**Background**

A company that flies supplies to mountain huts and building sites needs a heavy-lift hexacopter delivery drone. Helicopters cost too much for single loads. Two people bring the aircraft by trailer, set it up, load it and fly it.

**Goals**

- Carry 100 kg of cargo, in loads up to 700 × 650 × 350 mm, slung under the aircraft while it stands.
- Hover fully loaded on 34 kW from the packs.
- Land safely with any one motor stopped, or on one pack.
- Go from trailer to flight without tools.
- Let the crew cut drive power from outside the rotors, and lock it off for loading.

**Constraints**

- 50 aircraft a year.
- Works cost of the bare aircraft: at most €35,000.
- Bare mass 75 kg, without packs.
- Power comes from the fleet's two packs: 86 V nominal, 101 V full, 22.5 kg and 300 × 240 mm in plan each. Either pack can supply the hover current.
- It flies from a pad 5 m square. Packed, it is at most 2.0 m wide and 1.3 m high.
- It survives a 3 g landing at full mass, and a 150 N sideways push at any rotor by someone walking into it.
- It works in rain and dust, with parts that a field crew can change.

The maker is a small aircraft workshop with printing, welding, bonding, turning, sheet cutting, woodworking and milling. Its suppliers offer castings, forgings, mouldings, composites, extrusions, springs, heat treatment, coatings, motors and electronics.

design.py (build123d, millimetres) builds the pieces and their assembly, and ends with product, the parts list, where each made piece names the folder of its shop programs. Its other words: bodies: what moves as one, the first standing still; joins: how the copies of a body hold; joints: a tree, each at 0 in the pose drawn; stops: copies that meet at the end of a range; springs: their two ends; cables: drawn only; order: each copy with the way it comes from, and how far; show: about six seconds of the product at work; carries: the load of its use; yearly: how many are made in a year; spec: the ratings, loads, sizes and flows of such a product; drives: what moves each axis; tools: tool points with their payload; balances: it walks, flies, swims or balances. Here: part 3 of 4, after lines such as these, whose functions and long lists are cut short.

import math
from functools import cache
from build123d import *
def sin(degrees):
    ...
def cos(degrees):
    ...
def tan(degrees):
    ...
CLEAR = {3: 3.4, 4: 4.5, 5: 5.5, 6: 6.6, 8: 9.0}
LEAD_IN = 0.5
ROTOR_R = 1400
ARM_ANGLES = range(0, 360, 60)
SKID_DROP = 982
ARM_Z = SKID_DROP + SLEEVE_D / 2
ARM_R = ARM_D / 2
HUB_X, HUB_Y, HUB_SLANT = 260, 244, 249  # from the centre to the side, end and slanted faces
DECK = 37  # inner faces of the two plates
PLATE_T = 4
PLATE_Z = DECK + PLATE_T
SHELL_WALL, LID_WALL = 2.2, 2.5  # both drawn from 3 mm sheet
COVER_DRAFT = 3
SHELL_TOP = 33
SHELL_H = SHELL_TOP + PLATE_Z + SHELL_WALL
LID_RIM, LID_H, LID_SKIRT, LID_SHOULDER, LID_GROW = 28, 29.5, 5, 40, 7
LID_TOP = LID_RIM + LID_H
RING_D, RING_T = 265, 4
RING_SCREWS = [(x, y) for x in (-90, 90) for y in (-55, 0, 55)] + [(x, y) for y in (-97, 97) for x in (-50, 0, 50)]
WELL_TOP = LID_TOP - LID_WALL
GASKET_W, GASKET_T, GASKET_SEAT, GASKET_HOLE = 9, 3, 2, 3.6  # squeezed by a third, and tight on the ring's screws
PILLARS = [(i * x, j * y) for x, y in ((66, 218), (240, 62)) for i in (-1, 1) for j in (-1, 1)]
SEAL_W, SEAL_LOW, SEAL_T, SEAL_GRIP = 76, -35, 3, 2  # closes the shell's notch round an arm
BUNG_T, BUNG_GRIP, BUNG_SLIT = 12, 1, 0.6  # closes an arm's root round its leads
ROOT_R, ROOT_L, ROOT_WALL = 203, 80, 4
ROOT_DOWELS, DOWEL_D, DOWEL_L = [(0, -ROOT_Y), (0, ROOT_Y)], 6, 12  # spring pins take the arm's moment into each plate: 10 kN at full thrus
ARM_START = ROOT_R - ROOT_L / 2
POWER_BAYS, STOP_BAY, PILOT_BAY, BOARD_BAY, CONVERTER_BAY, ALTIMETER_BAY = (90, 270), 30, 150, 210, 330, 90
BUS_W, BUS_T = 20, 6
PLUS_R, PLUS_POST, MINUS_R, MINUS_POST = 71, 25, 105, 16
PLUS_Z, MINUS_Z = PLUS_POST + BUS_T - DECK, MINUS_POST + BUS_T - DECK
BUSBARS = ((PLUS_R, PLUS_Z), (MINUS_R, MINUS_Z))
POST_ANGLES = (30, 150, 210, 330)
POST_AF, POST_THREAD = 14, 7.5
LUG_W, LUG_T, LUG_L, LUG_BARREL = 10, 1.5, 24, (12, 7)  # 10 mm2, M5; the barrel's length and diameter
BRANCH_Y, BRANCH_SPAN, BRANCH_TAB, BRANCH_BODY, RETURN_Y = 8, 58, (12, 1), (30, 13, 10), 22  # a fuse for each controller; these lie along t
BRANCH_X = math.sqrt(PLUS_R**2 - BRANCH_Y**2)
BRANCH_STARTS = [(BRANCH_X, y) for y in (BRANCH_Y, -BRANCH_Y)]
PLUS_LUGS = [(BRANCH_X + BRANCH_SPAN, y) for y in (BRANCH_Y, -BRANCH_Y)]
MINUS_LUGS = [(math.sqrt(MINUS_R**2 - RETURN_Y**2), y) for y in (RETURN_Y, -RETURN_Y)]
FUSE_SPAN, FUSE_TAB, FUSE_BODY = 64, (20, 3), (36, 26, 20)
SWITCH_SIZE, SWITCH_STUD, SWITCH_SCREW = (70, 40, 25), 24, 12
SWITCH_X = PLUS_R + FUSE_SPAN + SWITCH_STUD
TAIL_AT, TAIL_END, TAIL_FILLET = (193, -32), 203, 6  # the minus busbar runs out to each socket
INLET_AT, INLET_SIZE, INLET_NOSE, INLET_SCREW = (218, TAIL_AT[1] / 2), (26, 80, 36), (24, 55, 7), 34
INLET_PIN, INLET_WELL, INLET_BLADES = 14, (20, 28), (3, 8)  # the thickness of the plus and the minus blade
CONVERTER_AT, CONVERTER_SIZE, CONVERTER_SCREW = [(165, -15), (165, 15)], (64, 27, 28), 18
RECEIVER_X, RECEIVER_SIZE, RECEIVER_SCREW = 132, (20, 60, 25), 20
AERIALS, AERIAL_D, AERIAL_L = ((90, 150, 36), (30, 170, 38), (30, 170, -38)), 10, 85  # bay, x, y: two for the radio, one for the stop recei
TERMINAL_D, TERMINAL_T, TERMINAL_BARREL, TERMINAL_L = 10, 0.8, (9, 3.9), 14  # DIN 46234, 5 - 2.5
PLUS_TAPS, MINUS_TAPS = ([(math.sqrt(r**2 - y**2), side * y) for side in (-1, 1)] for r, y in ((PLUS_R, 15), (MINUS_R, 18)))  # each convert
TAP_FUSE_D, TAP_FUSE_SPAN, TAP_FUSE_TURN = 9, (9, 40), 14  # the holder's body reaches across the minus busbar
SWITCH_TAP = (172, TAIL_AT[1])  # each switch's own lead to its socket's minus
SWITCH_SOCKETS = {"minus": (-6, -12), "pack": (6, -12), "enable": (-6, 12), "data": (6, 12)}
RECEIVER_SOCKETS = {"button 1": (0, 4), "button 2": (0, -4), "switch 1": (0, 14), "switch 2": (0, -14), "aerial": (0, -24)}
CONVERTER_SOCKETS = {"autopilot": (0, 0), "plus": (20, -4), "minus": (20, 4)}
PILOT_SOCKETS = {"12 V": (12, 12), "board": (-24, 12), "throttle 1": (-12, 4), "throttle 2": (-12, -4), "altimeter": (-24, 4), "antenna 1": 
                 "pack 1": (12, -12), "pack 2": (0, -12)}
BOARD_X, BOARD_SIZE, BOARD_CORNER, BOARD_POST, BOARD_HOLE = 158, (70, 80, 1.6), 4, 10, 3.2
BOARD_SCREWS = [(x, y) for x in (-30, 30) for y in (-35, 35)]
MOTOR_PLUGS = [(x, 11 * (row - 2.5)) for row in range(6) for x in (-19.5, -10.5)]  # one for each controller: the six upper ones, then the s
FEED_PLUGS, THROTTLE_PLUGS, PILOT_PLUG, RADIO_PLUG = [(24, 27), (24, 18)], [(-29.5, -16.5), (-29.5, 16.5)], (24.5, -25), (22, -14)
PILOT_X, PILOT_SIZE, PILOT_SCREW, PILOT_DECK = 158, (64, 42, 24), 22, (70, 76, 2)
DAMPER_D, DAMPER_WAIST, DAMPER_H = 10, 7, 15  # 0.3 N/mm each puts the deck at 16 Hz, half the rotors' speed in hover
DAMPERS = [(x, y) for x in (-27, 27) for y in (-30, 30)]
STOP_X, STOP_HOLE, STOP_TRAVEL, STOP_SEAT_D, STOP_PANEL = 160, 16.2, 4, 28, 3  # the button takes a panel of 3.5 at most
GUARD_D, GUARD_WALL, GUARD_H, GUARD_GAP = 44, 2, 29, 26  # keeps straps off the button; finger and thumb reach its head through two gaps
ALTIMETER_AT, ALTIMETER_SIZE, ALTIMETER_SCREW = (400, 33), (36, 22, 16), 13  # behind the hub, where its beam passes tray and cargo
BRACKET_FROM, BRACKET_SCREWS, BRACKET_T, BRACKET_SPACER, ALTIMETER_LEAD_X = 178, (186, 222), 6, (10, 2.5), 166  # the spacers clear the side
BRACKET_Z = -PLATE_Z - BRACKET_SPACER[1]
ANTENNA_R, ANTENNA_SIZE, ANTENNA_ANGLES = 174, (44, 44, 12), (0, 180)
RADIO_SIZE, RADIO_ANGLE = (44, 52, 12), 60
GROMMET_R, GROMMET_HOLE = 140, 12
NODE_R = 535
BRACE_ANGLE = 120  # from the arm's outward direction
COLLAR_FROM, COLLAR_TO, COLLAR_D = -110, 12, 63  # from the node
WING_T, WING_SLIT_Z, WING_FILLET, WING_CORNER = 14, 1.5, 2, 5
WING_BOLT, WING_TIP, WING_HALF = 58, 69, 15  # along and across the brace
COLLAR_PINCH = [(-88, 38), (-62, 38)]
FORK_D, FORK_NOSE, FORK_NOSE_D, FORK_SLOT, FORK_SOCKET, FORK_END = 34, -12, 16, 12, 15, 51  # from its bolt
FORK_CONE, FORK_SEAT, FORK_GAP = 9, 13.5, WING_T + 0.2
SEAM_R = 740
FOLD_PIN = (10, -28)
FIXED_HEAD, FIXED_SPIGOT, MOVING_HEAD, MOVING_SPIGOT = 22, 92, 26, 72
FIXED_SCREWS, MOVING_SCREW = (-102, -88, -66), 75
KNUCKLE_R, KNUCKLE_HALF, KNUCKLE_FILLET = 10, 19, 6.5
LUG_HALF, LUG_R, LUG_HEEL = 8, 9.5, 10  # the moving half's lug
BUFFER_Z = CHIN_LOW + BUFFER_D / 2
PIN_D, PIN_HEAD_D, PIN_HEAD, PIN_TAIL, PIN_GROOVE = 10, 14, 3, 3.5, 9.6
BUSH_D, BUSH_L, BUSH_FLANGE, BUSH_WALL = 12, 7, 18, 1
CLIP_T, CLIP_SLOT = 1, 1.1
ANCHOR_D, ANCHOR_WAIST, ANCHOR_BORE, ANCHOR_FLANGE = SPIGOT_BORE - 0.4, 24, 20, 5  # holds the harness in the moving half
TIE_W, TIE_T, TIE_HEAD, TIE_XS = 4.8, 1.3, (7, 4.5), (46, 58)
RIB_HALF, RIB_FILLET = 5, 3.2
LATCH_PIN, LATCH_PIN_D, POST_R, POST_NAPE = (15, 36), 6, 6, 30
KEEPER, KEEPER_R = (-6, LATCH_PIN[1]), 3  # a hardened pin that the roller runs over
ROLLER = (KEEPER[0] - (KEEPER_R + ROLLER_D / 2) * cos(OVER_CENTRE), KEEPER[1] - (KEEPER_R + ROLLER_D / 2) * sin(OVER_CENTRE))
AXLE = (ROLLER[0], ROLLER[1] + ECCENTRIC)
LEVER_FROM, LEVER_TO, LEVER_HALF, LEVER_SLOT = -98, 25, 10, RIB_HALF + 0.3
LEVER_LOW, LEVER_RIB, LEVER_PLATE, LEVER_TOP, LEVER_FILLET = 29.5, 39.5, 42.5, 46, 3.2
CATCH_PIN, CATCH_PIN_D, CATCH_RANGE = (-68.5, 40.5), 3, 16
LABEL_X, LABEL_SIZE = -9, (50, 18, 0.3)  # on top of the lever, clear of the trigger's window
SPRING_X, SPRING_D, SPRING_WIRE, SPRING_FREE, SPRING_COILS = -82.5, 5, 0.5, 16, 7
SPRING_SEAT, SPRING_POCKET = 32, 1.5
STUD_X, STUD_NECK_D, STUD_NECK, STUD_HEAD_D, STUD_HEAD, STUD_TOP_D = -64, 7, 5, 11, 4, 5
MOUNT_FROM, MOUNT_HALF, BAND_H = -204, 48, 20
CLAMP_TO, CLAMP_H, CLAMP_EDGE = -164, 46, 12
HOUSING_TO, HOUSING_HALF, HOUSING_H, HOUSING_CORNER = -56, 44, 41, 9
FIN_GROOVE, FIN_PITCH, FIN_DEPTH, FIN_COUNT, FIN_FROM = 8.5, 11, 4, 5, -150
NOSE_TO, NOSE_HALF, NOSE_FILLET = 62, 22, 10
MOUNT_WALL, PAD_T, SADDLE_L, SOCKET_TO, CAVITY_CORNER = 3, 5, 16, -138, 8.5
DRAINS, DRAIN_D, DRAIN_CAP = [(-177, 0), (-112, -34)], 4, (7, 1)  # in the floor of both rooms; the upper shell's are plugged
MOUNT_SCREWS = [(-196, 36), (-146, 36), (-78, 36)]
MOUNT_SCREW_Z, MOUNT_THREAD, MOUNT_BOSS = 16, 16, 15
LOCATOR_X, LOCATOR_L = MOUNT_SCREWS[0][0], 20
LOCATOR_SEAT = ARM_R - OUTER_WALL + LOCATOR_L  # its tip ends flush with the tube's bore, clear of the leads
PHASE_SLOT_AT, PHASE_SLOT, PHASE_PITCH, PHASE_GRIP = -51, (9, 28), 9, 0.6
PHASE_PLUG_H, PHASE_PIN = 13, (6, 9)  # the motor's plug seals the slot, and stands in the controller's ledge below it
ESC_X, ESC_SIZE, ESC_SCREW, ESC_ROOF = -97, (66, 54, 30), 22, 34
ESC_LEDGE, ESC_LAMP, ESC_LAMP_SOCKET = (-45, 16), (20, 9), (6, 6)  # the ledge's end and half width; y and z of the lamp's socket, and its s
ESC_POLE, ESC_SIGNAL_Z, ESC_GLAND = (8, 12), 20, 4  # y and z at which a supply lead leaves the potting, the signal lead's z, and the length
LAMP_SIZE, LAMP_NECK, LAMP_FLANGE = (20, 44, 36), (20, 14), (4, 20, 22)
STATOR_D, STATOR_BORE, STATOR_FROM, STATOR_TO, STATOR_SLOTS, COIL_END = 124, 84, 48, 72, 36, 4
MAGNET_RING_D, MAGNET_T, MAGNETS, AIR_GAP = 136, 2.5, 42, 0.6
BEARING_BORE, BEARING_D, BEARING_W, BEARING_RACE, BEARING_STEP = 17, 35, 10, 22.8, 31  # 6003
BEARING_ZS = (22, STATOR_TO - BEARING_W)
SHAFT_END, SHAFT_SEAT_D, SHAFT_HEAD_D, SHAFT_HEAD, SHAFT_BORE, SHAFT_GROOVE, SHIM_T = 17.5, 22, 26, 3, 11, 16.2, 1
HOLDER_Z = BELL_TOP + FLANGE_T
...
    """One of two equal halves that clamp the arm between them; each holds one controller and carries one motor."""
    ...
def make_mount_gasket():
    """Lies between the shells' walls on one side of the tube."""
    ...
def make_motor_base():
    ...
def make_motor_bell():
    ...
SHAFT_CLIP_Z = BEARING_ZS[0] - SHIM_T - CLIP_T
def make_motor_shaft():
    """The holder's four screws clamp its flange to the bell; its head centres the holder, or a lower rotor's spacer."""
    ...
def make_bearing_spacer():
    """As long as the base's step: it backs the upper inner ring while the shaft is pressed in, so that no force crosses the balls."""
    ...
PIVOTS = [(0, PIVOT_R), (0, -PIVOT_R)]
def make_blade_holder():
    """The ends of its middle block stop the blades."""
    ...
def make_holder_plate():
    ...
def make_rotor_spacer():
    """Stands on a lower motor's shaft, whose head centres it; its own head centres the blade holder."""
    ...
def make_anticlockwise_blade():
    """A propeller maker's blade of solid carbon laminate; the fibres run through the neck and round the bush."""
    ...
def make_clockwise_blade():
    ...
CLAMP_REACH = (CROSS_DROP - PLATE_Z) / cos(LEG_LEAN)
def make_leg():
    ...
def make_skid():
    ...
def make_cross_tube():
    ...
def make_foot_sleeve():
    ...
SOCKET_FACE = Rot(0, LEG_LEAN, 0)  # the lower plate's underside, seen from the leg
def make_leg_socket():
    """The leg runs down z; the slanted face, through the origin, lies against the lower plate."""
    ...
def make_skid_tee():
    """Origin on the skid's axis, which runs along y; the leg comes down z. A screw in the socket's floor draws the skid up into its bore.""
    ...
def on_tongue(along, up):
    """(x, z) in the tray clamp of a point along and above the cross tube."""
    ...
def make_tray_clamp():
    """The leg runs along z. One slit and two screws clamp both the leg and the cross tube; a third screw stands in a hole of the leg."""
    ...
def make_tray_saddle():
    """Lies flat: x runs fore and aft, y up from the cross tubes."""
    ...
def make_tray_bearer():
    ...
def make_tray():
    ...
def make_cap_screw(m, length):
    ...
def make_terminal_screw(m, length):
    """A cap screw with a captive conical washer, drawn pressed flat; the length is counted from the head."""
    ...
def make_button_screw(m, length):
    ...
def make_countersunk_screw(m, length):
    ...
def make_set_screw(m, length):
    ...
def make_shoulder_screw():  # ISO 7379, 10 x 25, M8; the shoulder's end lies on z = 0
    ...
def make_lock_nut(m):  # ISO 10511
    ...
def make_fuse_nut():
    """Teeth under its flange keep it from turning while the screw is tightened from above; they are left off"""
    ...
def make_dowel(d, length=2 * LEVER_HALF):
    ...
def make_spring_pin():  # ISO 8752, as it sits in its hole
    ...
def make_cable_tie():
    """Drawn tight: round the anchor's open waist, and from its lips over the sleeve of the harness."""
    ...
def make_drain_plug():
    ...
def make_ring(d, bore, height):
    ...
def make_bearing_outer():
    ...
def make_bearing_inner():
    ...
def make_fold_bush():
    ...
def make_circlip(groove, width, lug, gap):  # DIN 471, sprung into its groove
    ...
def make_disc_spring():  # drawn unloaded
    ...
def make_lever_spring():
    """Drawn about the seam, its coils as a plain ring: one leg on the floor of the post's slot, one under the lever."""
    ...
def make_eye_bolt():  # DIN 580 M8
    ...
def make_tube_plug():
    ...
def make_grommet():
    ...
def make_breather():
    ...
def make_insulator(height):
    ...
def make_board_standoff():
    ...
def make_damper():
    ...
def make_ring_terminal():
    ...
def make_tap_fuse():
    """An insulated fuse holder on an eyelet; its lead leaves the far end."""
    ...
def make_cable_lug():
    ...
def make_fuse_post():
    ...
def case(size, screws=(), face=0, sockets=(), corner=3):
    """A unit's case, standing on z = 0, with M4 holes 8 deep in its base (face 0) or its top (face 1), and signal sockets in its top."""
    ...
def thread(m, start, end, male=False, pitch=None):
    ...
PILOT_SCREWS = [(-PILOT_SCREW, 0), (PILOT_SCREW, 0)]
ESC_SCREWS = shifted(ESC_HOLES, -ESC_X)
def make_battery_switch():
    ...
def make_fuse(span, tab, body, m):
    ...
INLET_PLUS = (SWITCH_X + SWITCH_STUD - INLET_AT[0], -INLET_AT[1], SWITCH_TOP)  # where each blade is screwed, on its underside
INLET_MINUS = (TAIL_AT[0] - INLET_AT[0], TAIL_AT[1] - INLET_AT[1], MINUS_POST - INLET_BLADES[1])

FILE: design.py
def make_battery_socket():
    """Stands on the lower plate, with two touch-proof pins that face down through it; one blade lies on the switch, the other under the minus busbar."""
    with BuildPart() as socket:
        add(case(INLET_SIZE, INLET_SCREWS, sockets=[(0, 0)]))
        with BuildSketch():
            RectangleRounded(*INLET_NOSE[:2], 3)
        extrude(amount=-INLET_NOSE[2])
        with Locations(*[facing((0, y, -INLET_NOSE[2]), (0, 0, -1)) for y in (INLET_AT[1], -INLET_AT[1])]):
            hole(*INLET_WELL)
            Cylinder(INLET_PIN / 2, INLET_WELL[1], align=DOWN)
        with Locations(facing((4, 0, -INLET_NOSE[2]), (0, 0, -1))):
            hole(8, 16)  # key and latch
        with Locations((-6, 0, -INLET_NOSE[2])):
            Box(6, 8, 12, align=UP, mode=Mode.SUBTRACT)  # contacts for the pack's management board
        for (x, y, z), thickness, d in zip((INLET_PLUS, INLET_MINUS), INLET_BLADES, (CLEAR[8], 8)):
            with BuildSketch(Plane.XY.offset(z)):
                with Locations((x, y)):
                    Circle(BUS_W / 2)
                    Rectangle(1 - x - INLET_SIZE[0] / 2, BUS_W, align=(Align.MIN, Align.CENTER))
                    Circle(d / 2, mode=Mode.SUBTRACT)
            extrude(amount=thickness)
    return socket.part


PHASE_PINS = [(0, y) for y in (-PHASE_PITCH, 0, PHASE_PITCH)]


def make_speed_controller():
    """Its supply and signal leads are potted in, and leave toward the tube. A ledge reaches under the motor's pad, with the phase sockets facing the motor."""
    low, end, ledge = ESC_ROOF - ESC_SIZE[2], ESC_SIZE[0] / 2, BAND_H - PAD_T
    with BuildPart() as controller:
        add(case(ESC_SIZE, ESC_SCREWS, 1))
        with BuildSketch():
            span(0, ESC_LEDGE[0] - ESC_X, ESC_LEDGE[1], 3)
        extrude(amount=ledge - low)
        with Locations(*[(x, y, ledge - low) for x, y in shifted(PHASE_PINS, PHASE_SLOT_AT - ESC_X)]):
            hole(PHASE_PIN[0], PHASE_PIN[1] + 0.5)
        for y, z, d in ((ESC_POLE[0], ESC_POLE[1], POWER_WIRE), (-ESC_POLE[0], ESC_POLE[1], POWER_WIRE), (0, ESC_SIGNAL_Z, SIGNAL_WIRE)):
            with Locations(facing((-end, y, z - low), (-1, 0, 0))):
                Cone(d / 2 + 2, d / 2 + 0.5, ESC_GLAND, align=UP)
        with Locations(facing((end, ESC_LAMP[0], ESC_LAMP[1] - low), (1, 0, 0))):
            hole(*ESC_LAMP_SOCKET)
    return controller.part


def make_phase_plug():
    """Moulded on the ends of the stator's three leads."""
    with BuildPart() as plug:
        with BuildSketch():
            SlotOverall(PHASE_SLOT[1] + PHASE_GRIP, PHASE_SLOT[0] + PHASE_GRIP, rotation=90)
        extrude(amount=PHASE_PLUG_H)
        chamfer(plug.edges().group_by(Axis.Z)[0], LEAD_IN)
        with Locations(*PHASE_PINS):
            Cylinder(PHASE_PIN[0] / 2, PHASE_PIN[1], align=DOWN)
    return plug.part


def make_aerial():
    """A rubber whip; its stud, with the coaxial socket, points to -z."""
    with BuildPart() as aerial:
        revolve(lathe_section([(0, -9), (6, -9), (6, 0), (AERIAL_D + 3, 0), (AERIAL_D + 3, 8), (AERIAL_D, 12), (AERIAL_D - 2, AERIAL_L - 2), (4, AERIAL_L), (0, AERIAL_L)]))
    return aerial.part


def make_altimeter():
    with BuildPart() as altimeter:
        add(case(ALTIMETER_SIZE, ALTIMETER_SCREWS, 1))
        with Locations(*[facing((x, 0, 0), (0, 0, -1)) for x in (-7, 7)]):
            hole(11, 2)  # lenses
    return altimeter.part

def make_stop_body():
    """The guard bears on z = 0; the contacts lie behind the panel."""
    with BuildPart() as body:
        revolve(lathe_section([(0, -34), (15, -34), (15, -11), (16, -11), (16, 0), (GUARD_D, 0), (GUARD_D, GUARD_H), (GUARD_D - 2 * GUARD_WALL, GUARD_H),
                               (GUARD_D - 2 * GUARD_WALL, GUARD_WALL), (20, GUARD_WALL), (20, 5), (13.4, 5), (13.4, -STOP_TRAVEL), (0, -STOP_TRAVEL)]))
        with Locations((0, 0, 6)):
            Box(2 * GUARD_D, GUARD_GAP, GUARD_H, align=UP, mode=Mode.SUBTRACT)
    return body.part


def make_stop_head():
    with BuildPart() as head:
        Cylinder(6.55, 13, align=UP)
        with Locations((0, 0, 13)):
            Cylinder(15, 14, align=UP)
        fillet(head.edges().group_by(Axis.Z)[-1], 7)
    return head.part


def make_stop_nut():
    with BuildPart() as nut:
        with BuildSketch():
            RegularPolygon(9.5, 6, major_radius=False)
            Circle(8, mode=Mode.SUBTRACT)
        extrude(amount=4)
    return nut.part


def make_lamp():
    """Its neck lies in the notch between the two shells, its flange behind their end wall."""
    with BuildPart() as lamp:
        with BuildSketch(Plane.YZ):
            RectangleRounded(*LAMP_SIZE[1:], 6)
        extrude(amount=LAMP_SIZE[0])
        chamfer(lamp.edges().group_by(Axis.X)[-1], 3)
        Box(MOUNT_WALL + 0.1, *LAMP_NECK, align=(Align.MAX, Align.CENTER, Align.CENTER))
        with Locations((-MOUNT_WALL - 0.1, 0, 0)):
            Box(*LAMP_FLANGE, align=(Align.MAX, Align.CENTER, Align.CENTER))
    return lamp.part


def make_stator():
    yoke, tooth, shoe = STATOR_BORE / 2 + 4, 3.6, 2
    with BuildPart() as stator:
        with BuildSketch(Plane.XY.offset(STATOR_FROM)):
            Circle(STATOR_D / 2)
            Circle(STATOR_D / 2 - shoe, mode=Mode.SUBTRACT)
            with PolarLocations(STATOR_D / 2, STATOR_SLOTS, 180 / STATOR_SLOTS):
                Rectangle(3 * shoe, 2, mode=Mode.SUBTRACT)
            with PolarLocations(0, STATOR_SLOTS):
                Rectangle(STATOR_D / 2 - shoe / 2, tooth, align=(Align.MIN, Align.CENTER))
            Circle(yoke)
            Circle(STATOR_BORE / 2, mode=Mode.SUBTRACT)
        extrude(amount=STATOR_TO - STATOR_FROM)
        chamfer(stator.edges().filter_by(GeomType.CIRCLE).filter_by(lambda edge: edge.radius < STATOR_BORE / 2 + 1), 0.3)
        with Locations((0, 0, STATOR_FROM - COIL_END)):
            with PolarLocations(yoke + 1, STATOR_SLOTS):
                Box(STATOR_D / 2 - shoe - yoke - 2, 2 * tooth, STATOR_TO - STATOR_FROM + 2 * COIL_END, align=(Align.MIN, Align.CENTER, Align.MIN))  # coils
    return stator.part


def make_magnet_ring():
    inner = STATOR_D / 2 + AIR_GAP
    with BuildPart() as ring:
        with BuildSketch(Plane.XY.offset(STATOR_FROM)):
            Circle(MAGNET_RING_D / 2 - 0.03)
            Circle(inner + MAGNET_T, mode=Mode.SUBTRACT)
            with PolarLocations(inner, MAGNETS):
                Rectangle(MAGNET_T + 0.5, 7.8, align=(Align.MIN, Align.CENTER))
        extrude(amount=STATOR_TO - STATOR_FROM)
        chamfer(ring.edges().filter_by(GeomType.CIRCLE).filter_by(lambda edge: edge.radius > MAGNET_RING_D / 2 - 1), LEAD_IN)
    return ring.part


# ---------------------------------------------------------------- places
HUB = Pos(0, 0, ARM_Z)
FLIP = Rot(180, 0, 0)
ALONG_X, ALONG_Y = Rot(0, 90, 0), Rot(-90, 0, 0)  # lay a piece's z along x, or along y
ARMS = [HUB * Rot(0, 0, a) for a in ARM_ANGLES]
ROOTS = [arm * Pos(ROOT_R, 0, 0) for arm in ARMS]
NODES = [arm * Pos(NODE_R, 0, 0) for arm in ARMS]
FORKS = [node * Rot(0, 0, way * BRACE_ANGLE) * Pos(WING_BOLT, 0, 0) for node, after in zip(NODES, NODES[1:] + NODES[:1]) for node, way in ((node, 1), (after, -1))]
SEAMS = [arm * Pos(SEAM_R, 0, 0) for arm in ARMS]
TIPS = [arm * Pos(ROTOR_R, 0, 0) for arm in ARMS]
HEADS = [tip * turn for tip in TIPS for turn in (Rot(0, 0, 0), FLIP)]  # upper, then lower, of each arm
ROTORS = [head * Pos(0, 0, ROTOR_DROP * (k % 2)) for k, head in enumerate(HEADS)]  # the lower ones stand on spacers
SPINS = [way if a in LEFT_ARMS else -way for a in ARM_ANGLES for way in (1, -1)]  # 1: anticlockwise from above
BLADE_PIVOTS = [rotor * Pos(x, y, BLADE_Z) for rotor in ROTORS for x, y in PIVOTS]
BLADES = [Pos(pivot.position) * Rot(0, 0, ARM_ANGLES[k // 4] + 180) for k, pivot in enumerate(BLADE_PIVOTS)]
SIDES = [HUB * Rot(0, 0, a) for a in (0, 180)]
LEGS = [side * Pos(LEG_X, y, -PLATE_Z) * Rot(0, -LEG_LEAN, 0) for side in SIDES for y in (-LEG_Y, LEG_Y)]
TEES = [leg * Pos(0, 0, -LEG_REACH) for leg in LEGS]
TRAY_CLAMPS = [leg * Pos(0, 0, -CLAMP_REACH) for leg in LEGS]
SKID_ENDS = [side * Pos(SKID_X, way * SKID_L / 2, -SKID_DROP) * Rot(-90 * way, 0, 0) for side in SIDES for way in (-1, 1)]
LEG_BOLT_AXES = [leg * Pos(0, 0, -SOCKET_HEAD - z) * ALONG_Y for z in (SOCKET_BOLT, LEG_L - SOCKET_BOLT) for leg in LEGS]


def bay(angle):
    return HUB * Rot(0, 0, angle)


def on(frames, points, z, turn=Rot(0, 0, 0)):
    """Places at the points of each frame, at one height."""
    return [frame * Pos(x, y, z) * turn for frame in frames for x, y in points]


def across(frames, point, y, turn=ALONG_Y):
    """Places on a pin that runs along y through the (x, z) point of each frame."""
    return [frame * Pos(point[0], y, point[1]) * turn for frame in frames]


ORIGIN = [(0, 0)]
POWER = [bay(a) for a in POWER_BAYS]
BOARD = bay(BOARD_BAY) * Pos(BOARD_X, 0, BOARD_POST - DECK)
DECK_PLACE = bay(PILOT_BAY) * Pos(PILOT_X, 0, DAMPER_H - DECK)
STOP = bay(STOP_BAY) * Pos(STOP_X, 0, -PLATE_Z) * FLIP
LUGS = on(ARMS, PLUS_LUGS, PLUS_Z + BRANCH_TAB[1]) + on(ARMS, MINUS_LUGS, MINUS_Z)
TAP_FUSES = [bay(CONVERTER_BAY) * Pos(x, y, PLUS_Z) * Rot(0, 0, -math.copysign(TAP_FUSE_TURN, y)) for x, y in PLUS_TAPS]
EYELETS = on([bay(CONVERTER_BAY)], MINUS_TAPS, MINUS_Z) + on(POWER, [SWITCH_TAP], MINUS_Z, Rot(0, 0, 180))
BRACKET = bay(ALTIMETER_BAY) * Pos(0, ALTIMETER_AT[1], BRACKET_Z)
SHELL_WALLS = [(HUB_X if a % 180 == 0 else HUB_SLANT) + (SHELL_H - SHELL_TOP) * tan(COVER_DRAFT) - SHELL_WALL for a in ARM_ANGLES]  # their insides, on the arms' axes
ACROSS_ARM = Location(Plane.YZ)
HOLDER_TOP = HOLDER_Z + HOLDER_T + BLOCK_H + TOP_PLATE_T

PLACES = {
    "Lower plate": on([HUB], ORIGIN, -PLATE_Z),
    "Upper plate": on([HUB], ORIGIN, DECK),
    "Pillar": on([HUB], PILLARS, 0),
    "Root clamp": ROOTS,
    "Side shell": on([HUB], ORIGIN, -PLATE_Z - SHELL_WALL),
    "Lid": on([HUB], ORIGIN, LID_RIM),
    "Lid ring": on([HUB], ORIGIN, LID_TOP),
    "Well": on([HUB], ORIGIN, WELL_TOP),
    "Lid gasket": on([HUB], ORIGIN, WELL_TOP - GASKET_SEAT),
    "Lower plate screw": on([HUB], CLAMP_HOLES, -PLATE_Z, FLIP),
    "Upper plate screw": on([HUB], CLAMP_HOLES, PLATE_Z),
    "Pillar screw": on([HUB], PILLARS, -PLATE_Z - SHELL_WALL, FLIP) + on([HUB], PILLARS, PLATE_Z),
    "Ring screw": on([HUB], RING_SCREWS, LID_TOP + RING_T),
    "Root locating screw": on(ROOTS, ORIGIN, -DECK, FLIP),
    "Root dowel": [root * turn * Pos(x, y, PLATE_Z - DOWEL_L) for turn in (FLIP, Rot(0, 0, 0)) for root in ROOTS for x, y in ROOT_DOWELS],
    "Arm seal": [arm * Pos(wall - SEAL_T, 0, 0) * Rot(0, COVER_DRAFT, 0) * ACROSS_ARM for arm, wall in zip(ARMS, SHELL_WALLS)],
    "Harness bung": on(ARMS, [(ARM_START, 0)], 0, ACROSS_ARM),
    "Cargo eye": on([HUB], EYE_HOLES, -PLATE_Z, FLIP),
    "Plus busbar": on([HUB], ORIGIN, PLUS_Z - BUS_T),
    "Minus busbar": on([HUB], ORIGIN, MINUS_Z - BUS_T),
    "Tall insulator": on([HUB], POST_HOLES[::2], -DECK),
    "Short insulator": on([HUB], POST_HOLES[1::2], -DECK),
    "Fuse post": on(ARMS, [(BRANCH_X + BRANCH_SPAN, 0)], -DECK),
    "Insulator screw": on([HUB], POST_HOLES + BRANCH_POST_HOLES, -PLATE_Z, FLIP),
    "Busbar screw": [bay(a) * Pos(r, 0, z) for a in POST_ANGLES for r, z in BUSBARS],
    "Ring terminal": EYELETS,
    "Tap fuse": TAP_FUSES,
    "Tap screw": on(EYELETS + TAP_FUSES, ORIGIN, TERMINAL_T),
    "Cable lug": LUGS,
    "Branch fuse": on(ARMS, shifted(BRANCH_STARTS, BRANCH_SPAN / 2), PLUS_Z),
    "Terminal screw": on(ARMS, BRANCH_STARTS, PLUS_Z + BRANCH_TAB[1]) + on(LUGS, ORIGIN, LUG_T),
    "Fuse screw": on([HUB], FUSE_TERMINALS, PLUS_Z + FUSE_TAB[1]),
    "Fuse nut": on([HUB], FUSE_TERMINALS, PLUS_Z - BUS_T, FLIP),
    "Main terminal screw": on(POWER, [(PLUS_R + FUSE_SPAN, 0)], PLUS_Z + FUSE_TAB[1]) + on(POWER, [(SWITCH_X + SWITCH_STUD, 0)], PLUS_Z + INLET_BLADES[0]) + on(POWER, [TAIL_AT], MINUS_Z),
    "Fuse": on(POWER, [(PLUS_R + FUSE_SPAN / 2, 0)], PLUS_Z),
    "Battery switch": on(POWER, [(SWITCH_X, 0)], -DECK),
    "Battery socket": on(POWER, [INLET_AT], -DECK),
    "Converter": on([bay(CONVERTER_BAY)], CONVERTER_AT, -DECK),
    "Stop receiver": on([bay(STOP_BAY)], [(RECEIVER_X, 0)], -DECK),
    "Aerial": on([HUB], AERIAL_HOLES, -PLATE_Z, FLIP),
    "Altimeter bracket": [BRACKET],
    "Bracket spacer": on([HUB], BRACKET_HOLES, BRACKET_Z),
    "Bracket screw": on([BRACKET], ALTIMETER_HOLES, 0) + on([HUB], BRACKET_HOLES, -DECK),
    "Altimeter": on([BRACKET], [(ALTIMETER_AT[0], 0)], -BRACKET_T - ALTIMETER_SIZE[2]),
    "Altimeter grommet": on([HUB], [ALTIMETER_LEAD_AT], -PLATE_Z),
    "Unit screw": on([HUB], UNIT_HOLES, -PLATE_Z, FLIP),
    "Bus board": [BOARD],
    "Board standoff": on([HUB], BOARD_HOLES, -DECK),
    "Board screw": on([BOARD], BOARD_SCREWS, BOARD_SIZE[2]),
    "Deck damper": on([HUB], DAMPER_HOLES, -DECK),
    "Autopilot deck": [DECK_PLACE],
    "Autopilot": on([DECK_PLACE], ORIGIN, PILOT_DECK[2]),
    "Deck screw": on([DECK_PLACE], PILOT_SCREWS, 0, FLIP) + on([DECK_PLACE], DAMPERS, PILOT_DECK[2]),
    "Stop button body": [STOP],
    "Stop button head": [STOP],
    "Stop button nut": on([STOP], ORIGIN, -STOP_PANEL, FLIP),
    "Satellite antenna": on([bay(a) for a in ANTENNA_ANGLES], [(ANTENNA_R, 0)], PLATE_Z),
    "Radio": on([bay(RADIO_ANGLE)], [(ANTENNA_R, 0)], PLATE_Z),
    "Grommet": on([HUB], GROMMET_HOLES, DECK),
    "Inner tube": on(ARMS, [(ARM_START, 0)], 0, ALONG_X),
    "Brace collar": NODES,
    "Collar screw": on(NODES, COLLAR_PINCH, WING_T / 2),
    "Collar locating screw": on(NODES, ORIGIN, -COLLAR_D / 2, FLIP),
    "Brace end": on(FORKS, ORIGIN, 0, ALONG_X),
    "Brace tube": on(FORKS[::2], [(FORK_SOCKET, 0)], 0, ALONG_X),
    "Brace bolt": on(FORKS, ORIGIN, FORK_SEAT),
    "Fixed hinge half": SEAMS,
    "Fixed half screw": on(SEAMS, [(x, 0) for x in FIXED_SCREWS], -ARM_R, FLIP),
    "Keeper pin": across(SEAMS, KEEPER, -RIB_HALF),
    "Fold buffer": across(SEAMS, (0, BUFFER_Z), 0, ALONG_X),
    "Catch stud": on(SEAMS, [(STUD_X, 0)], ARM_R),
    "Hinge pin": across(SEAMS, FOLD_PIN, KNUCKLE_HALF),
    "Pin circlip": across(SEAMS, FOLD_PIN, KNUCKLE_HALF - PIN_GRIP - CLIP_T, ALONG_Y),
    "Moving hinge half": SEAMS,
    "Fold bush": [place for seam in SEAMS for way in (1, -1) for place in across([seam], FOLD_PIN, way * LUG_HALF, Rot(-90 * way, 0, 0))],
    "Moving half screw": on(SEAMS, [(MOVING_SCREW, 0)], -ARM_R, FLIP),
    "Harness anchor": on(SEAMS, ORIGIN, 0, ALONG_X),
    "Anchor tie": on(SEAMS, [(x, 0) for x in TIE_XS], 0, ALONG_X),
    "Outer tube": on(SEAMS, [(MOVING_HEAD, 0)], 0, ALONG_X),
    "Latch lever": SEAMS,
    "Lever pin": across(SEAMS, LATCH_PIN, -LEVER_HALF),
    "Latch label": on(SEAMS, [(LABEL_X, 0)], LEVER_TOP),
    "Lever spring": SEAMS,
    "Latch roller": across(SEAMS, ROLLER, 0),
    "Roller axle": across(SEAMS, AXLE, 0),
    "Axle nut": across(SEAMS, AXLE, -LEVER_HALF, Rot(90, 0, 0)),
    "Safety catch": across(SEAMS, CATCH_PIN, 0, Rot(0, 0, 0)),
    "Catch pin": across(SEAMS, CATCH_PIN, -LEVER_HALF),
    "Catch spring": on(SEAMS, [(SPRING_X, 0)], SPRING_SEAT),
    "Mount shell": HEADS,
    "Mount screw": on(HEADS, MOUNT_SCREWS, MOUNT_SCREW_Z),
    "Locating screw": on(HEADS, [(LOCATOR_X, 0)], LOCATOR_SEAT),
    "Mount gasket": HEADS,
    "Drain plug": [tip * Pos(x, y, CLAMP_H if x < CLAMP_TO else HOUSING_H) for tip in TIPS for x, y in DRAINS],
    "Phase plug": on(HEADS, [(PHASE_SLOT_AT, 0)], BAND_H - PAD_T),
    "Breather": [head * place for head in HEADS for place in BREATHERS],
    "Navigation lamp": on(TIPS, [(NOSE_TO, 0)], 0),
    "Speed controller": on(HEADS, [(ESC_X, 0)], ESC_ROOF - ESC_SIZE[2]),
    "Controller screw": on(HEADS, ESC_HOLES, HOUSING_H - FIN_DEPTH),
    "Motor base": HEADS,
    "Motor screw": on(HEADS, FEET, BAND_H - PAD_T, FLIP),
    "Stator": HEADS,
    "Bearing outer ring": [head * Pos(0, 0, z) for head in HEADS for z in BEARING_ZS],
    "Bearing inner ring": [head * Pos(0, 0, z) for head in HEADS for z in BEARING_ZS],
    "Bearing spacer": on(HEADS, ORIGIN, BEARING_ZS[0] + BEARING_W),
    "Motor shaft": HEADS,
    "Shaft shim": on(HEADS, ORIGIN, BEARING_ZS[0] - SHIM_T),
    "Shaft circlip": on(HEADS, ORIGIN, SHAFT_CLIP_Z),
    "Motor bell": HEADS,
    "Magnet ring": HEADS,
    "Rotor spacer": on(HEADS[1::2], ORIGIN, HOLDER_Z),
    "Blade holder": on(ROTORS, ORIGIN, HOLDER_Z),
    "Holder plate": on(ROTORS, ORIGIN, HOLDER_TOP - TOP_PLATE_T),
    "Holder screw": on(ROTORS[::2], HOLDER_SCREWS, HOLDER_TOP),
    "Lower holder screw": on(ROTORS[1::2], HOLDER_SCREWS, HOLDER_TOP),
    "Blade screw": on(BLADE_PIVOTS, ORIGIN, -JAW - PIVOT_PILOT),
    "Disc spring": on(BLADE_PIVOTS, ORIGIN, DISC_FREE - JAW, FLIP),
    "Friction washer": [pivot * Pos(0, 0, z) for pivot in BLADE_PIVOTS for z in (-HUB_T / 2 - WASHER_T, HUB_T / 2)],
    "Blade bush": on(BLADE_PIVOTS, ORIGIN, -BLADE_BUSH_L / 2),
    "Anticlockwise blade": [place for k, place in enumerate(BLADES) if SPINS[k // 2] > 0],
    "Clockwise blade": [place for k, place in enumerate(BLADES) if SPINS[k // 2] < 0],
    "Leg socket": LEGS,
    "Socket screw": on([leg * SOCKET_FACE for leg in LEGS], SOCKET_SCREWS, PLATE_T),
    "Leg": on(LEGS, ORIGIN, -SOCKET_HEAD - LEG_L),
    "Leg bolt": on(LEG_BOLT_AXES, ORIGIN, SOCKET_D / 2),
    "Leg nut": on(LEG_BOLT_AXES, ORIGIN, -SOCKET_D / 2, FLIP),
    "Tray clamp": TRAY_CLAMPS,
    "Tray clamp screw": [place for clamp in TRAY_CLAMPS for p in TONGUE_PINCH for place in across([clamp], on_tongue(*p), TONGUE_W / 2)],
    "Clamp locating screw": across(TRAY_CLAMPS, (0, 0), SOCKET_D / 2),
    "Cross tube": on([HUB], [(CROSS_START - CROSS_X, y) for y in (-LEG_Y, LEG_Y)], -CROSS_DROP, ALONG_X),
    "Tray saddle": [side * Location(Plane.YZ.offset(SADDLE_X - SADDLE_T / 2)) * Pos(0, -CROSS_DROP) for side in SIDES],
    "Tray bearer": on([HUB], [(0, -BEARER_Y), (0, BEARER_Y)], SADDLE_TOP + BEARER_H / 2 - CROSS_DROP),
    "Tray": on([HUB], ORIGIN, TRAY_Z),
    "Tray screw": on([HUB], TRAY_SCREWS, TRAY_Z),
    "Skid tee": TEES,
    "Tee screw": on(TEES, ORIGIN, TEE_WEB),
    "Skid": on(SKID_ENDS[1::2], ORIGIN, -SKID_L, Rot(0, 0, 90 - LEG_LEAN)),
    "Skid plug": SKID_ENDS,
    "Foot sleeve": on(SKID_ENDS, ORIGIN, PLUG_HEAD - SLEEVE_L),
}

# Screws: standard, thread, length. Each goes in with medium threadlocker, which no join names
SCREWS = {
    "Lower plate screw": ("ISO7380", 6, 16), "Upper plate screw": ("ISO7380", 6, 16), "Pillar screw": ("ISO7380", 5, 16), "Ring screw": ("ISO10642", 4, 25),
    "Root locating screw": ("ISO4026", 6, 12), "Insulator screw": ("ISO7380", 5, 10), "Busbar screw": ("ISO7380", 5, 12),
    "Bracket screw": ("ISO7380", 4, 12), "Collar locating screw": ("ISO7380", 5, 6), "Clamp locating screw": ("ISO7380", 5, 6),
    "Unit screw": ("ISO7380", 4, 10), "Board screw": ("ISO7380", 3, 6), "Deck screw": ("ISO7380", 4, 6), "Collar screw": ("ISO4762", 5, 14),
    "Brace bolt": ("ISO4762", 6, 30), "Fixed half screw": ("ISO4762", 6, 8), "Moving half screw": ("ISO4762", 6, 12), "Mount screw": ("ISO4762", 6, 30),
    "Locating screw": ("ISO7380", 5, LOCATOR_L), "Controller screw": ("ISO7380", 4, 10), "Motor screw": ("ISO4762", 6, 16), "Holder screw": ("ISO7380", 5, 45), "Lower holder screw": ("ISO4762", 5, 45 + ROTOR_DROP),
    "Socket screw": ("ISO4762", 6, 14), "Leg bolt": ("ISO4762", 6, 55), "Tray clamp screw": ("ISO4762", 5, 30), "Tray screw": ("ISO10642", 4, 35), "Tee screw": ("ISO4762", 6, 10),
}
# Screws that carry current: thread, length, kN that flatten the washer, grams. The washer springs 0.35 or 0.6, which keeps the contact pressed as tin and copper settle
TERMINAL_SCREWS = {"Terminal screw": (5, 10, 6.5, 3.4), "Tap screw": (5, 10, 6.5, 3.4), "Main terminal screw": (8, 16, 17, 15), "Fuse screw": (8, 20, 17, 16.3)}


def placed(name, piece=None):
    """Every copy of a piece; a screw is made from its entry above."""
    if name in TERMINAL_SCREWS:
        piece = make_terminal_screw(*TERMINAL_SCREWS[name][:2])
    elif piece is None:
        standard, m, length = SCREWS[name]
        piece = {"ISO4762": make_cap_screw, "ISO7380": make_button_screw, "ISO10642": make_countersunk_screw, "ISO4026": make_set_screw}[standard](m, length)
    return [place * piece for place in PLACES[name]]


# ---------------------------------------------------------------- harness
POWER_WIRE, PHASE_WIRE, SIGNAL_WIRE, FOLD_SLEEVE = 6, 5.5, 3, ANCHOR_BORE  # over the insulation; the first two are 10 and 8 mm2
BUS_LEVEL, LEVELS = 14, (18, 21.5, 25, 28.5, 32)  # of the runs inside the hub
SLACK_FROM, SLACK_PITCH, SLACK_TURNS, SLACK_R, FOLD_BUNDLE_R = 265, 110, 3, 16, 6  # the twist in the inner tube gives up 95; the fold takes 50
BOW_X, BOW_R = 1020, 18  # beyond the anchor the leads lie slack
RED, BLACK, GREY = "red rubber", "black rubber", "grey rubber"
PLUS_WAYS = [(y, PLUS_Z + BRANCH_TAB[1] + LUG_BARREL[1] / 2) for _, y in PLUS_LUGS]  # y and z at which each lead enters its arm
MINUS_WAYS = [(y, MINUS_Z + LUG_BARREL[1] / 2) for y in (15, -15)]
SIGNAL_WAYS = [(y, BUS_LEVEL) for y in (6, -6)]
BUNG_HOLES = [(point, POWER_WIRE) for point in PLUS_WAYS + MINUS_WAYS] + [(point, SIGNAL_WIRE) for point in SIGNAL_WAYS]


def at(place, x, y, z):
    return (place * Pos(x, y, z)).position


def way(place, x, y, z):
    return at(place, x, y, z) - place.position


def listed(vector):
    return [round(v, 3) for v in vector]


def bent(corners, d):
    """Points and directions along straight runs, with a bend at each corner as wide as the runs allow, up to six diameters."""
    runs = [(b - a).normalized() for a, b in zip(corners, corners[1:])]
    halves = [0, *(tan(a.get_angle(b) / 2) for a, b in zip(runs, runs[1:])), 0]
    room = [(b - a).length / max(p + q, 0.001) for a, b, p, q in zip(corners, corners[1:], halves, halves[1:])]
    points = [(corners[0], runs[0])]
    for k, (a, b) in enumerate(zip(runs, runs[1:])):
        angle, radius = a.get_angle(b), min(6 * d, room[k], room[k + 1])
        if angle > 1:
            start, inward, steps = corners[k + 1] - a * radius * halves[k + 1], (b - a * a.dot(b)).normalized(), math.ceil(angle / 30 - 0.01)
            points += [(start + a * radius * sin(t) + inward * radius * (1 - cos(t)), a * cos(t) + inward * sin(t)) for t in (angle * i / steps for i in range(steps + 1))]
    points.append((corners[-1], runs[-1]))
    return [p for p, after in zip(points, points[1:]) if (after[0] - p[0]).length > 1] + points[-1:]


def cable(d, finish, *runs):
    """runs: (body, points with their directions)."""
    return {"d": d, "finish": finish, "through": [[body, listed(point), listed(heading)] for body, points in runs for point, heading in points]}


def lead(d, finish, body, place, *corners):
    return cable(d, finish, (body, bent([at(place, *corner) for corner in corners], d)))


def arm_cable(k, d, finish, start, clock, end):
    """From its points in the hub, twisted along the inner tube at its place in the bundle, through the fold and the anchor, to its gland on a controller."""
    arm = ARMS[k]

    def bundle(x, radius, angle=clock, twist=0):
        return at(arm, x, radius * cos(angle), radius * sin(angle)), way(arm, 1, -twist * sin(angle), twist * cos(angle)).normalized()

    twisted = [bundle(SLACK_FROM + SLACK_PITCH * a / 360, SLACK_R, clock + a, 2 * math.pi * SLACK_R / SLACK_PITCH) for a in range(60, 360 * SLACK_TURNS, 60)]
    inner = [bundle(SLACK_FROM - 14, SLACK_R), *twisted, bundle(SEAM_R - FIXED_HEAD - FIXED_SPIGOT, FOLD_BUNDLE_R), bundle(SEAM_R - FIXED_HEAD, FOLD_BUNDLE_R)]
    outer = [bundle(SEAM_R + MOVING_HEAD, FOLD_BUNDLE_R), bundle(SEAM_R + MOVING_HEAD + MOVING_SPIGOT, FOLD_BUNDLE_R), bundle(BOW_X, BOW_R, clock + 90)]
    outer += [(at(TIPS[k], x, *end), way(arm, 1, 0, 0)) for x in (MOUNT_FROM, ESC_X - ESC_SIZE[0] / 2 - ESC_GLAND)]
    return cable(d, finish, ("frame", start + inner), (f"arm {k + 1}", outer))


def round_well(start, end, radius, level):
    """Corners of a run inside the hub, which goes the short way round the well."""
    first, last = (math.degrees(math.atan2(p.Y, p.X)) for p in (start, end))
    turn = (last - first + 180) % 360 - 180
    count = int(abs(turn) // 45)
    ring = [at(bay(first + turn * (i + 1) / (count + 1)), radius, 0, level) for i in range(count)]
    return [start, Vector(start.X, start.Y, ARM_Z + level), *ring, Vector(end.X, end.Y, ARM_Z + level), end]


def hub_lead(finish, start, end, radius, level, before=()):
    return cable(SIGNAL_WIRE, finish, ("frame", bent([*before, *round_well(start, end, radius, level)[bool(before):]], SIGNAL_WIRE)))

def arm_harness(k):
    arm, lower, body = ARMS[k], HEADS[2 * k + 1], f"arm {k + 1}"
    face, past_bung, (pole_y, pole_z), cables = ESC_X + ESC_SIZE[0] / 2, ARM_START + 2 * BUNG_T, ESC_POLE, []
    for finish, lugs, ways, clocks, side in ((RED, PLUS_LUGS, PLUS_WAYS, (0, 180), 1), (BLACK, MINUS_LUGS, MINUS_WAYS, (300, 240), -1)):
        for (x, y), (way_y, z), clock, up in zip(lugs, ways, clocks, (1, -1)):
            start = [(x + LUG_L, y), *([(BRANCH_X + BRANCH_SPAN + POST_AF / 2, y)] if y != way_y else []), (ARM_START, way_y), (past_bung, way_y)]
            cables.append(arm_cable(k, POWER_WIRE, finish, [(at(arm, u, v, z), way(arm, 1, 0, 0)) for u, v in start], clock, (side * up * pole_y, up * pole_z)))
    for n, (signal_way, clock, up) in enumerate(zip(SIGNAL_WAYS, (60, 120), (1, -1))):  # each controller's own lead, to its own plug on the board
        plug = at(BOARD, *MOTOR_PLUGS[len(ARMS) * n + (3 - k) % len(ARMS)], BOARD_SIZE[2])
        ring = round_well(plug, at(arm, 112, *signal_way), (72 if ARM_ANGLES[k] in (0, 60) else 92) + 4 * n, BUS_LEVEL)[:-1]
        cables.append(arm_cable(k, SIGNAL_WIRE, GREY, bent([*ring, at(arm, past_bung, *signal_way)], SIGNAL_WIRE), clock, (0, up * ESC_SIGNAL_Z)))
    # A spiral-wound sleeve binds the six through the fold: it is tied to the anchor in the moving half; it slides in the fixed one, and pushes the slack back as the arm is raised.
    cables.append(cable(FOLD_SLEEVE, "black plastic", *[(name, [(at(SEAMS[k], x, 0, 0), way(arm, 1, 0, 0)) for x in xs])
                                                      for name, xs in (("frame", (-FIXED_HEAD - FIXED_SPIGOT, -FIXED_HEAD)), (body, (MOVING_HEAD, MOVING_HEAD + MOVING_SPIGOT)))]))
    cables.append(lead(SIGNAL_WIRE, GREY, body, lower, (face, *ESC_LAMP), (face + 22, *ESC_LAMP), (-15, 0, 0), (NOSE_TO - MOUNT_WALL - 0.1 - LAMP_FLANGE[0], 0, 0)))
    for head in HEADS[2 * k:2 * k + 2]:
        cables += [lead(PHASE_WIRE, BLACK, body, head, (x, y, BAND_H - PAD_T + PHASE_PLUG_H), (x, y, STATOR_FROM - COIL_END)) for x, y in shifted(PHASE_PINS, PHASE_SLOT_AT)]
    return cables


def hub_harness():
    converters, stop_bay, cables = bay(CONVERTER_BAY), bay(STOP_BAY), []
    aerials = [at(HUB, x, y, 9 - PLATE_Z) for x, y in AERIAL_HOLES]
    pilot = {name: at(DECK_PLACE, x, y, PILOT_DECK[2] + PILOT_SIZE[2]) for name, (x, y) in PILOT_SOCKETS.items()}
    receiver = {name: at(stop_bay, RECEIVER_X + x, y, RECEIVER_SIZE[2] - DECK) for name, (x, y) in RECEIVER_SOCKETS.items()}
    for n, (place, side) in enumerate(zip(POWER, (1, -1)), 1):
        switch = {name: at(place, SWITCH_X + x, y, SWITCH_SIZE[2] - DECK) for name, (x, y) in SWITCH_SOCKETS.items()}
        tail = [at(place, x, SWITCH_TAP[1], MINUS_Z + TERMINAL_BARREL[1] / 2) for x in (SWITCH_TAP[0] - TERMINAL_L, SWITCH_TAP[0] - TERMINAL_L - 20)]
        cables.append(hub_lead(BLACK, tail[1], switch["minus"], 150, BUS_LEVEL, tail))
        cables.append(hub_lead(GREY, at(stop_bay, STOP_X, 3 * side, 34 - PLATE_Z), receiver[f"button {n}"], 150, LEVELS[0]))
        cables.append(hub_lead(GREY, receiver[f"switch {n}"], switch["enable"], 150, LEVELS[0]))
        cables.append(hub_lead(GREY, at(place, *INLET_AT, INLET_SIZE[2] - DECK), switch["pack"], 150, LEVELS[0]))
        cables.append(hub_lead(GREY, switch["data"], pilot[f"pack {n}"], 128, LEVELS[3]))
    cables.append(hub_lead(BLACK, receiver["aerial"], aerials[2], 150, LEVELS[1]))
    for n, ((x, y), (tap_x, tap_y), fuse, (plug_x, plug_y), radius) in enumerate(zip(CONVERTER_AT, MINUS_TAPS, TAP_FUSES, FEED_PLUGS, (124, 136))):
        converter = {name: at(converters, x + u, y + v, CONVERTER_SIZE[2] - DECK) for name, (u, v) in CONVERTER_SOCKETS.items()}
        inlet, low = x - CONVERTER_SIZE[0] / 2, MINUS_Z + TERMINAL_BARREL[1] / 2
        plus = [(at(fuse, TAP_FUSE_SPAN[1], 0, TAP_FUSE_D / 2), way(fuse, 1, 0, 0)), (at(converters, inlet, y / 2, low), way(converters, 1, 0, 0))]
        cables.append(cable(SIGNAL_WIRE, RED, ("frame", plus)))
        cables.append(lead(SIGNAL_WIRE, BLACK, "frame", converters, (tap_x + TERMINAL_L, tap_y, low), (inlet, tap_y, low)))
        for finish, pole, side, level in ((RED, "plus", -1, LEVELS[1]), (BLACK, "minus", 1, LEVELS[2])):
            cables.append(hub_lead(finish, converter[pole], at(BOARD, plug_x + 2.5 * side, plug_y, BOARD_SIZE[2]), radius, level))
        if n == 0:
            cables.append(hub_lead(GREY, converter["autopilot"], pilot["12 V"], 104, LEVELS[4]))
    cables.append(hub_lead(GREY, at(BOARD, *PILOT_PLUG, BOARD_SIZE[2]), pilot["board"], 112, LEVELS[1]))
    for n, (plug, level) in enumerate(zip(THROTTLE_PLUGS, LEVELS[::2]), 1):
        cables.append(hub_lead(GREY, at(BOARD, *plug, BOARD_SIZE[2]), pilot[f"throttle {n}"], 118, level))
    below = [at(BRACKET, x, 0, -BRACKET_T - ALTIMETER_SIZE[2] / 2) for x in (ALTIMETER_AT[0] - ALTIMETER_SIZE[0] / 2, ALTIMETER_LEAD_X)]  # tied along the bracket
    cables.append(hub_lead(GREY, below[1], pilot["altimeter"], 96, LEVELS[4], below))
    for finish, angle, (x, y), end, radius, level in (
            (GREY, ANTENNA_ANGLES[0], (0, 0), pilot["antenna 1"], 112, LEVELS[3]), (GREY, ANTENNA_ANGLES[1], (0, 0), pilot["antenna 2"], 112, LEVELS[3]),
            (GREY, RADIO_ANGLE, (-2, 0), at(BOARD, *RADIO_PLUG, BOARD_SIZE[2]), 84, LEVELS[2]),
            (BLACK, RADIO_ANGLE, (1, 2), aerials[0], 140, LEVELS[2]), (BLACK, RADIO_ANGLE, (1, -2), aerials[1], 140, LEVELS[2])):
        above = [at(bay(angle), u, y, PLATE_Z + 9) for u in (ANTENNA_R - ANTENNA_SIZE[0] / 2, GROMMET_R + x)]
        cables.append(hub_lead(finish, above[1], end, radius, level, above))
    return cables


if __name__ == "__main__":
    assembly = Compound(children=[
        *placed("Lower plate", make_lower_plate()),  # Lower plate
        *placed("Upper plate", make_upper_plate()),  # Upper plate
        *placed("Pillar", make_pillar()),  # Pillar
        *placed("Root clamp", make_root_clamp()),  # Root clamp
        *placed("Side shell", make_side_shell()),  # Side shell
        *placed("Lid", make_lid()),  # Lid
        *placed("Lid ring", make_lid_ring()),  # Lid ring
        *placed("Well", make_well()),  # Well
        *placed("Lid gasket", make_lid_gasket()),  # Lid gasket
        *placed("Lower plate screw"),  # Lower plate screw
        *placed("Upper plate screw"),  # Upper plate screw
        *placed("Pillar screw"),  # Pillar screw
        *placed("Ring screw"),  # Ring screw
        *placed("Root locating screw"),  # Root locating screw
        *placed("Root dowel", make_spring_pin()),  # Root dowel
        *placed("Arm seal", make_arm_seal()),  # Arm seal
        *placed("Harness bung", make_harness_bung()),  # Harness bung
        *placed("Cargo eye", make_eye_bolt()),  # Cargo eye
        *placed("Plus busbar", make_plus_busbar()),  # Plus busbar
        *placed("Minus busbar", make_minus_busbar()),  # Minus busbar
        *placed("Tall insulator", make_insulator(PLUS_POST)),  # Tall insulator
        *placed("Short insulator", make_insulator(MINUS_POST)),  # Short insulator
        *placed("Fuse post", make_fuse_post()),  # Fuse post
        *placed("Insulator screw"),  # Insulator screw
        *placed("Busbar screw"),  # Busbar screw
        *placed("Ring terminal", make_ring_terminal()),  # Ring terminal
        *placed("Tap fuse", make_tap_fuse()),  # Tap fuse
        *placed("Tap screw"),  # Tap screw
        *placed("Cable lug", make_cable_lug()),  # Cable lug
        *placed("Terminal screw"),  # Terminal screw
        *placed("Main terminal screw"),  # Main terminal screw
        *placed("Fuse screw"),  # Fuse screw
        *placed("Fuse nut", make_fuse_nut()),  # Fuse nut
        *placed("Branch fuse", make_fuse(BRANCH_SPAN, BRANCH_TAB, BRANCH_BODY, 5)),  # Branch fuse
        *placed("Fuse", make_fuse(FUSE_SPAN, FUSE_TAB, FUSE_BODY, 8)),  # Fuse
        *placed("Battery switch", make_battery_switch()),  # Battery switch
        *placed("Battery socket", make_battery_socket()),  # Battery socket
        *placed("Converter", case(CONVERTER_SIZE, CONVERTER_SCREWS, sockets=CONVERTER_SOCKETS.values())),  # Converter
        *placed("Stop receiver", case(RECEIVER_SIZE, RECEIVER_SCREWS, sockets=RECEIVER_SOCKETS.values())),  # Stop receiver
        *placed("Aerial", make_aerial()),  # Aerial
        *placed("Altimeter", make_altimeter()),  # Altimeter
        *placed("Altimeter bracket", make_altimeter_bracket()),  # Altimeter bracket
        *placed("Bracket spacer", make_ring(BRACKET_SPACER[0], CLEAR[4], BRACKET_SPACER[1])),  # Bracket spacer
        *placed("Bracket screw"),  # Bracket screw
        *placed("Altimeter grommet", make_grommet()),  # Altimeter grommet
        *placed("Unit screw"),  # Unit screw
        *placed("Bus board", make_bus_board()),  # Bus board
        *placed("Board standoff", make_board_standoff()),  # Board standoff
        *placed("Board screw"),  # Board screw
        *placed("Deck damper", make_damper()),  # Deck damper
        *placed("Autopilot deck", make_autopilot_deck()),  # Autopilot deck
        *placed("Autopilot", case(PILOT_SIZE, PILOT_SCREWS, sockets=PILOT_SOCKETS.values())),  # Autopilot
        *placed("Deck screw"),  # Deck screw
        *placed("Stop button body", make_stop_body()),  # Stop button body
        *placed("Stop button head", make_stop_head()),  # Stop button head
        *placed("Stop button nut", make_stop_nut()),  # Stop button nut
        *placed("Satellite antenna", case(ANTENNA_SIZE)),  # Satellite antenna
        *placed("Radio", case(RADIO_SIZE)),  # Radio
        *placed("Grommet", make_grommet()),  # Grommet
        *placed("Inner tube", make_inner_tube()),  # Inner tube
        *placed("Brace collar", make_brace_collar()),  # Brace collar
        *placed("Collar screw"),  # Collar screw
        *placed("Collar locating screw"),  # Collar locating screw
        *placed("Brace end", make_brace_end()),  # Brace end
        *placed("Brace tube", make_brace_tube()),  # Brace tube
        *placed("Brace bolt"),  # Brace bolt
        *placed("Fixed hinge half", make_fixed_hinge_half()),  # Fixed hinge half
        *placed("Fixed half screw"),  # Fixed half screw
        *placed("Keeper pin", make_dowel(2 * KEEPER_R, 2 * RIB_HALF)),  # Keeper pin
        *placed("Fold buffer", make_fold_buffer()),  # Fold buffer
        *placed("Catch stud", make_catch_stud()),  # Catch stud
        *placed("Hinge pin", make_hinge_pin()),  # Hinge pin
        *placed("Pin circlip", make_circlip(PIN_GROOVE, 1.8, 3.3, 2.4)),  # Pin circlip
        *placed("Moving hinge half", make_moving_hinge_half()),  # Moving hinge half
        *placed("Fold bush", make_fold_bush()),  # Fold bush
        *placed("Moving half screw"),  # Moving half screw
        *placed("Harness anchor", make_harness_anchor()),  # Harness anchor
        *placed("Anchor tie", make_cable_tie()),  # Anchor tie
        *placed("Outer tube", make_outer_tube()),  # Outer tube
        *placed("Latch lever", make_latch_lever()),  # Latch lever
        *placed("Lever pin", make_dowel(LATCH_PIN_D)),  # Lever pin
        *placed("Latch label", make_latch_label()),  # Latch label
        *placed("Lever spring", make_lever_spring()),  # Lever spring
        *placed("Latch roller", make_latch_roller()),  # Latch roller
        *placed("Roller axle", make_roller_axle()),  # Roller axle
        *placed("Axle nut", make_lock_nut(4)),  # Axle nut
        *placed("Safety catch", make_safety_catch()),  # Safety catch
        *placed("Catch pin", make_dowel(CATCH_PIN_D)),  # Catch pin
        *placed("Catch spring", make_catch_spring()),  # Catch spring
        *placed("Mount shell", make_mount_shell()),  # Mount shell
        *placed("Mount screw"),  # Mount screw
        *placed("Locating screw"),  # Locating screw
        *placed("Mount gasket", make_mount_gasket()),  # Mount gasket
        *placed("Drain plug", make_drain_plug()),  # Drain plug
        *placed("Phase plug", make_phase_plug()),  # Phase plug
        *placed("Breather", make_breather()),  # Breather
        *placed("Navigation lamp", make_lamp()),  # Navigation lamp
        *placed("Speed controller", make_speed_controller()),  # Speed controller
        *placed("Controller screw"),  # Controller screw
        *placed("Motor base", make_motor_base()),  # Motor base
        *placed("Motor screw"),  # Motor screw
        *placed("Stator", make_stator()),  # Stator
        *placed("Bearing outer ring", make_bearing_outer()),  # Bearing outer ring
        *placed("Bearing inner ring", make_bearing_inner()),  # Bearing inner ring
        *placed("Bearing spacer", make_bearing_spacer()),  # Bearing spacer
        *placed("Motor shaft", make_motor_shaft()),  # Motor shaft
        *placed("Shaft shim", make_ring(SHAFT_SEAT_D, BEARING_BORE + 0.1, SHIM_T)),  # Shaft shim
        *placed("Shaft circlip", make_circlip(SHAFT_GROOVE, 2.3, 3.8, 3.3)),  # Shaft circlip
        *placed("Motor bell", make_motor_bell()),  # Motor bell
        *placed("Magnet ring", make_magnet_ring()),  # Magnet ring
        *placed("Blade holder", make_blade_holder()),  # Blade holder
        *placed("Holder plate", make_holder_plate()),  # Holder plate
        *placed("Holder screw"),  # Holder screw
        *placed("Rotor spacer", make_rotor_spacer()),  # Rotor spacer
        *placed("Lower holder screw"),  # Lower holder screw
        *placed("Blade screw", make_shoulder_screw()),  # Blade screw
        *placed("Disc spring", make_disc_spring()),  # Disc spring
        *placed("Friction washer", make_ring(WASHER_D, PIN_D + 0.2, WASHER_T)),  # Friction washer
        *placed("Blade bush", make_ring(BUSH_D, PIN_D, BLADE_BUSH_L)),  # Blade bush
        *placed("Anticlockwise blade", make_anticlockwise_blade()),  # Anticlockwise blade
        *placed("Clockwise blade", make_clockwise_blade()),  # Clockwise blade
        *placed("Leg socket", make_leg_socket()),  # Leg socket
        *placed("Socket screw"),  # Socket screw
        *placed("Leg", make_leg()),  # Leg
        *placed("Leg bolt"),  # Leg bolt
        *placed("Leg nut", make_lock_nut(6)),  # Leg nut
        *placed("Tray clamp", make_tray_clamp()),  # Tray clamp
        *placed("Tray clamp screw"),  # Tray clamp screw
        *placed("Clamp locating screw"),  # Clamp locating screw
        *placed("Cross tube", make_cross_tube()),  # Cross tube
        *placed("Tray saddle", make_tray_saddle()),  # Tray saddle
        *placed("Tray bearer", make_tray_bearer()),  # Tray bearer
        *placed("Tray", make_tray()),  # Tray
        *placed("Tray screw"),  # Tray screw
        *placed("Skid tee", make_skid_tee()),  # Skid tee
        *placed("Tee screw"),  # Tee screw
        *placed("Skid", make_skid()),  # Skid
        *placed("Skid plug", make_tube_plug()),  # Skid plug
        *placed("Foot sleeve", make_foot_sleeve()),  # Foot sleeve
    ])


# ---------------------------------------------------------------- product
AL6061, AL7075, STEEL420, STEEL301, ACETAL = "aluminium 6061-T6", "aluminium 7075-T6", "stainless steel 420", "stainless spring steel 301", "acetal (POM)"
ANODISED, DARK, PLASTIC = "#1c1d1c anodised", "blackened steel", "#242524 plastic"
MADE = {
    AL6061: ["Lower plate", "Upper plate", "Pillar", "Root clamp", "Lid ring", "Autopilot deck", "Brace collar", "Brace end", "Mount shell", "Motor base", "Motor bell", "Bearing spacer",
             "Leg socket", "Skid tee", "Tray clamp", "Tray saddle", "Tray", "Altimeter bracket", "Rotor spacer"],
    AL7075: ["Inner tube", "Outer tube", "Brace tube", "Leg", "Skid", "Cross tube", "Fixed hinge half", "Moving hinge half", "Latch lever", "Blade holder", "Holder plate", "Tray bearer"],
    STEEL420: ["Hinge pin", "Latch roller", "Roller axle", "Safety catch", "Catch stud", "Motor shaft"],
    STEEL301: ["Catch spring"],
    "ASA": ["Side shell", "Lid"],
    "PA12": ["Well", "Harness anchor"],
    ACETAL: ["Fold buffer"],
    "foam": ["Lid gasket", "Foot sleeve", "Arm seal", "Harness bung", "Mount gasket"],
    "copper": ["Plus busbar", "Minus busbar"],
    "FR4": ["Bus board"],
}
FINISHES = {AL6061: ANODISED, AL7075: ANODISED, STEEL420: "stainless steel", STEEL301: "stainless steel", "ASA": "#333433 plastic", "PA12": "#141414 plastic",
            "foam": "black rubber", ACETAL: "#141414 plastic", "copper": "tin", "FR4": "green plastic"}


def bought(name, material, finish, grams, threads=()):
    return {"bought": name, "material": material, "finish": finish, "grams": grams, **({"threads": list(threads)} if threads else {})}


def post_threads(height, points=ORIGIN):
    return [thread(5, (x, y, start), (x, y, end)) for x, y in points for start, end in ((0, POST_THREAD), (height, height - POST_THREAD))]


MOTOR = "frameless brushless outrunner motor 124 x 24, 36 slots, 42 poles, 50 rpm/V, 120 V 74 A, 150 A peak"
# Laminate of E 60 GPa and G 15 GPa: the blade is free of flutter to 3800 rpm, and its solid neck takes the 5.8 kN pull of full thrust at 20 MPa.
BLADE = "folding propeller blade for a 53 inch rotor, carbon-epoxy laminate, 3400 rpm, matched pairs"
STOP_BUTTON = "emergency stop button 16 mm, guard collar with two finger gaps, latching, twist to release, 2 NC contacts 24 V 3 A"
PIECES = {name: {"folder": name.lower().replace(" ", "_"), "material": material, "finish": FINISHES[material]} for material, names in MADE.items() for name in names}
PIECES |= {name: {"bought": f"{standard} M{m}x{length}", "finish": DARK} for name, (standard, m, length) in SCREWS.items()}
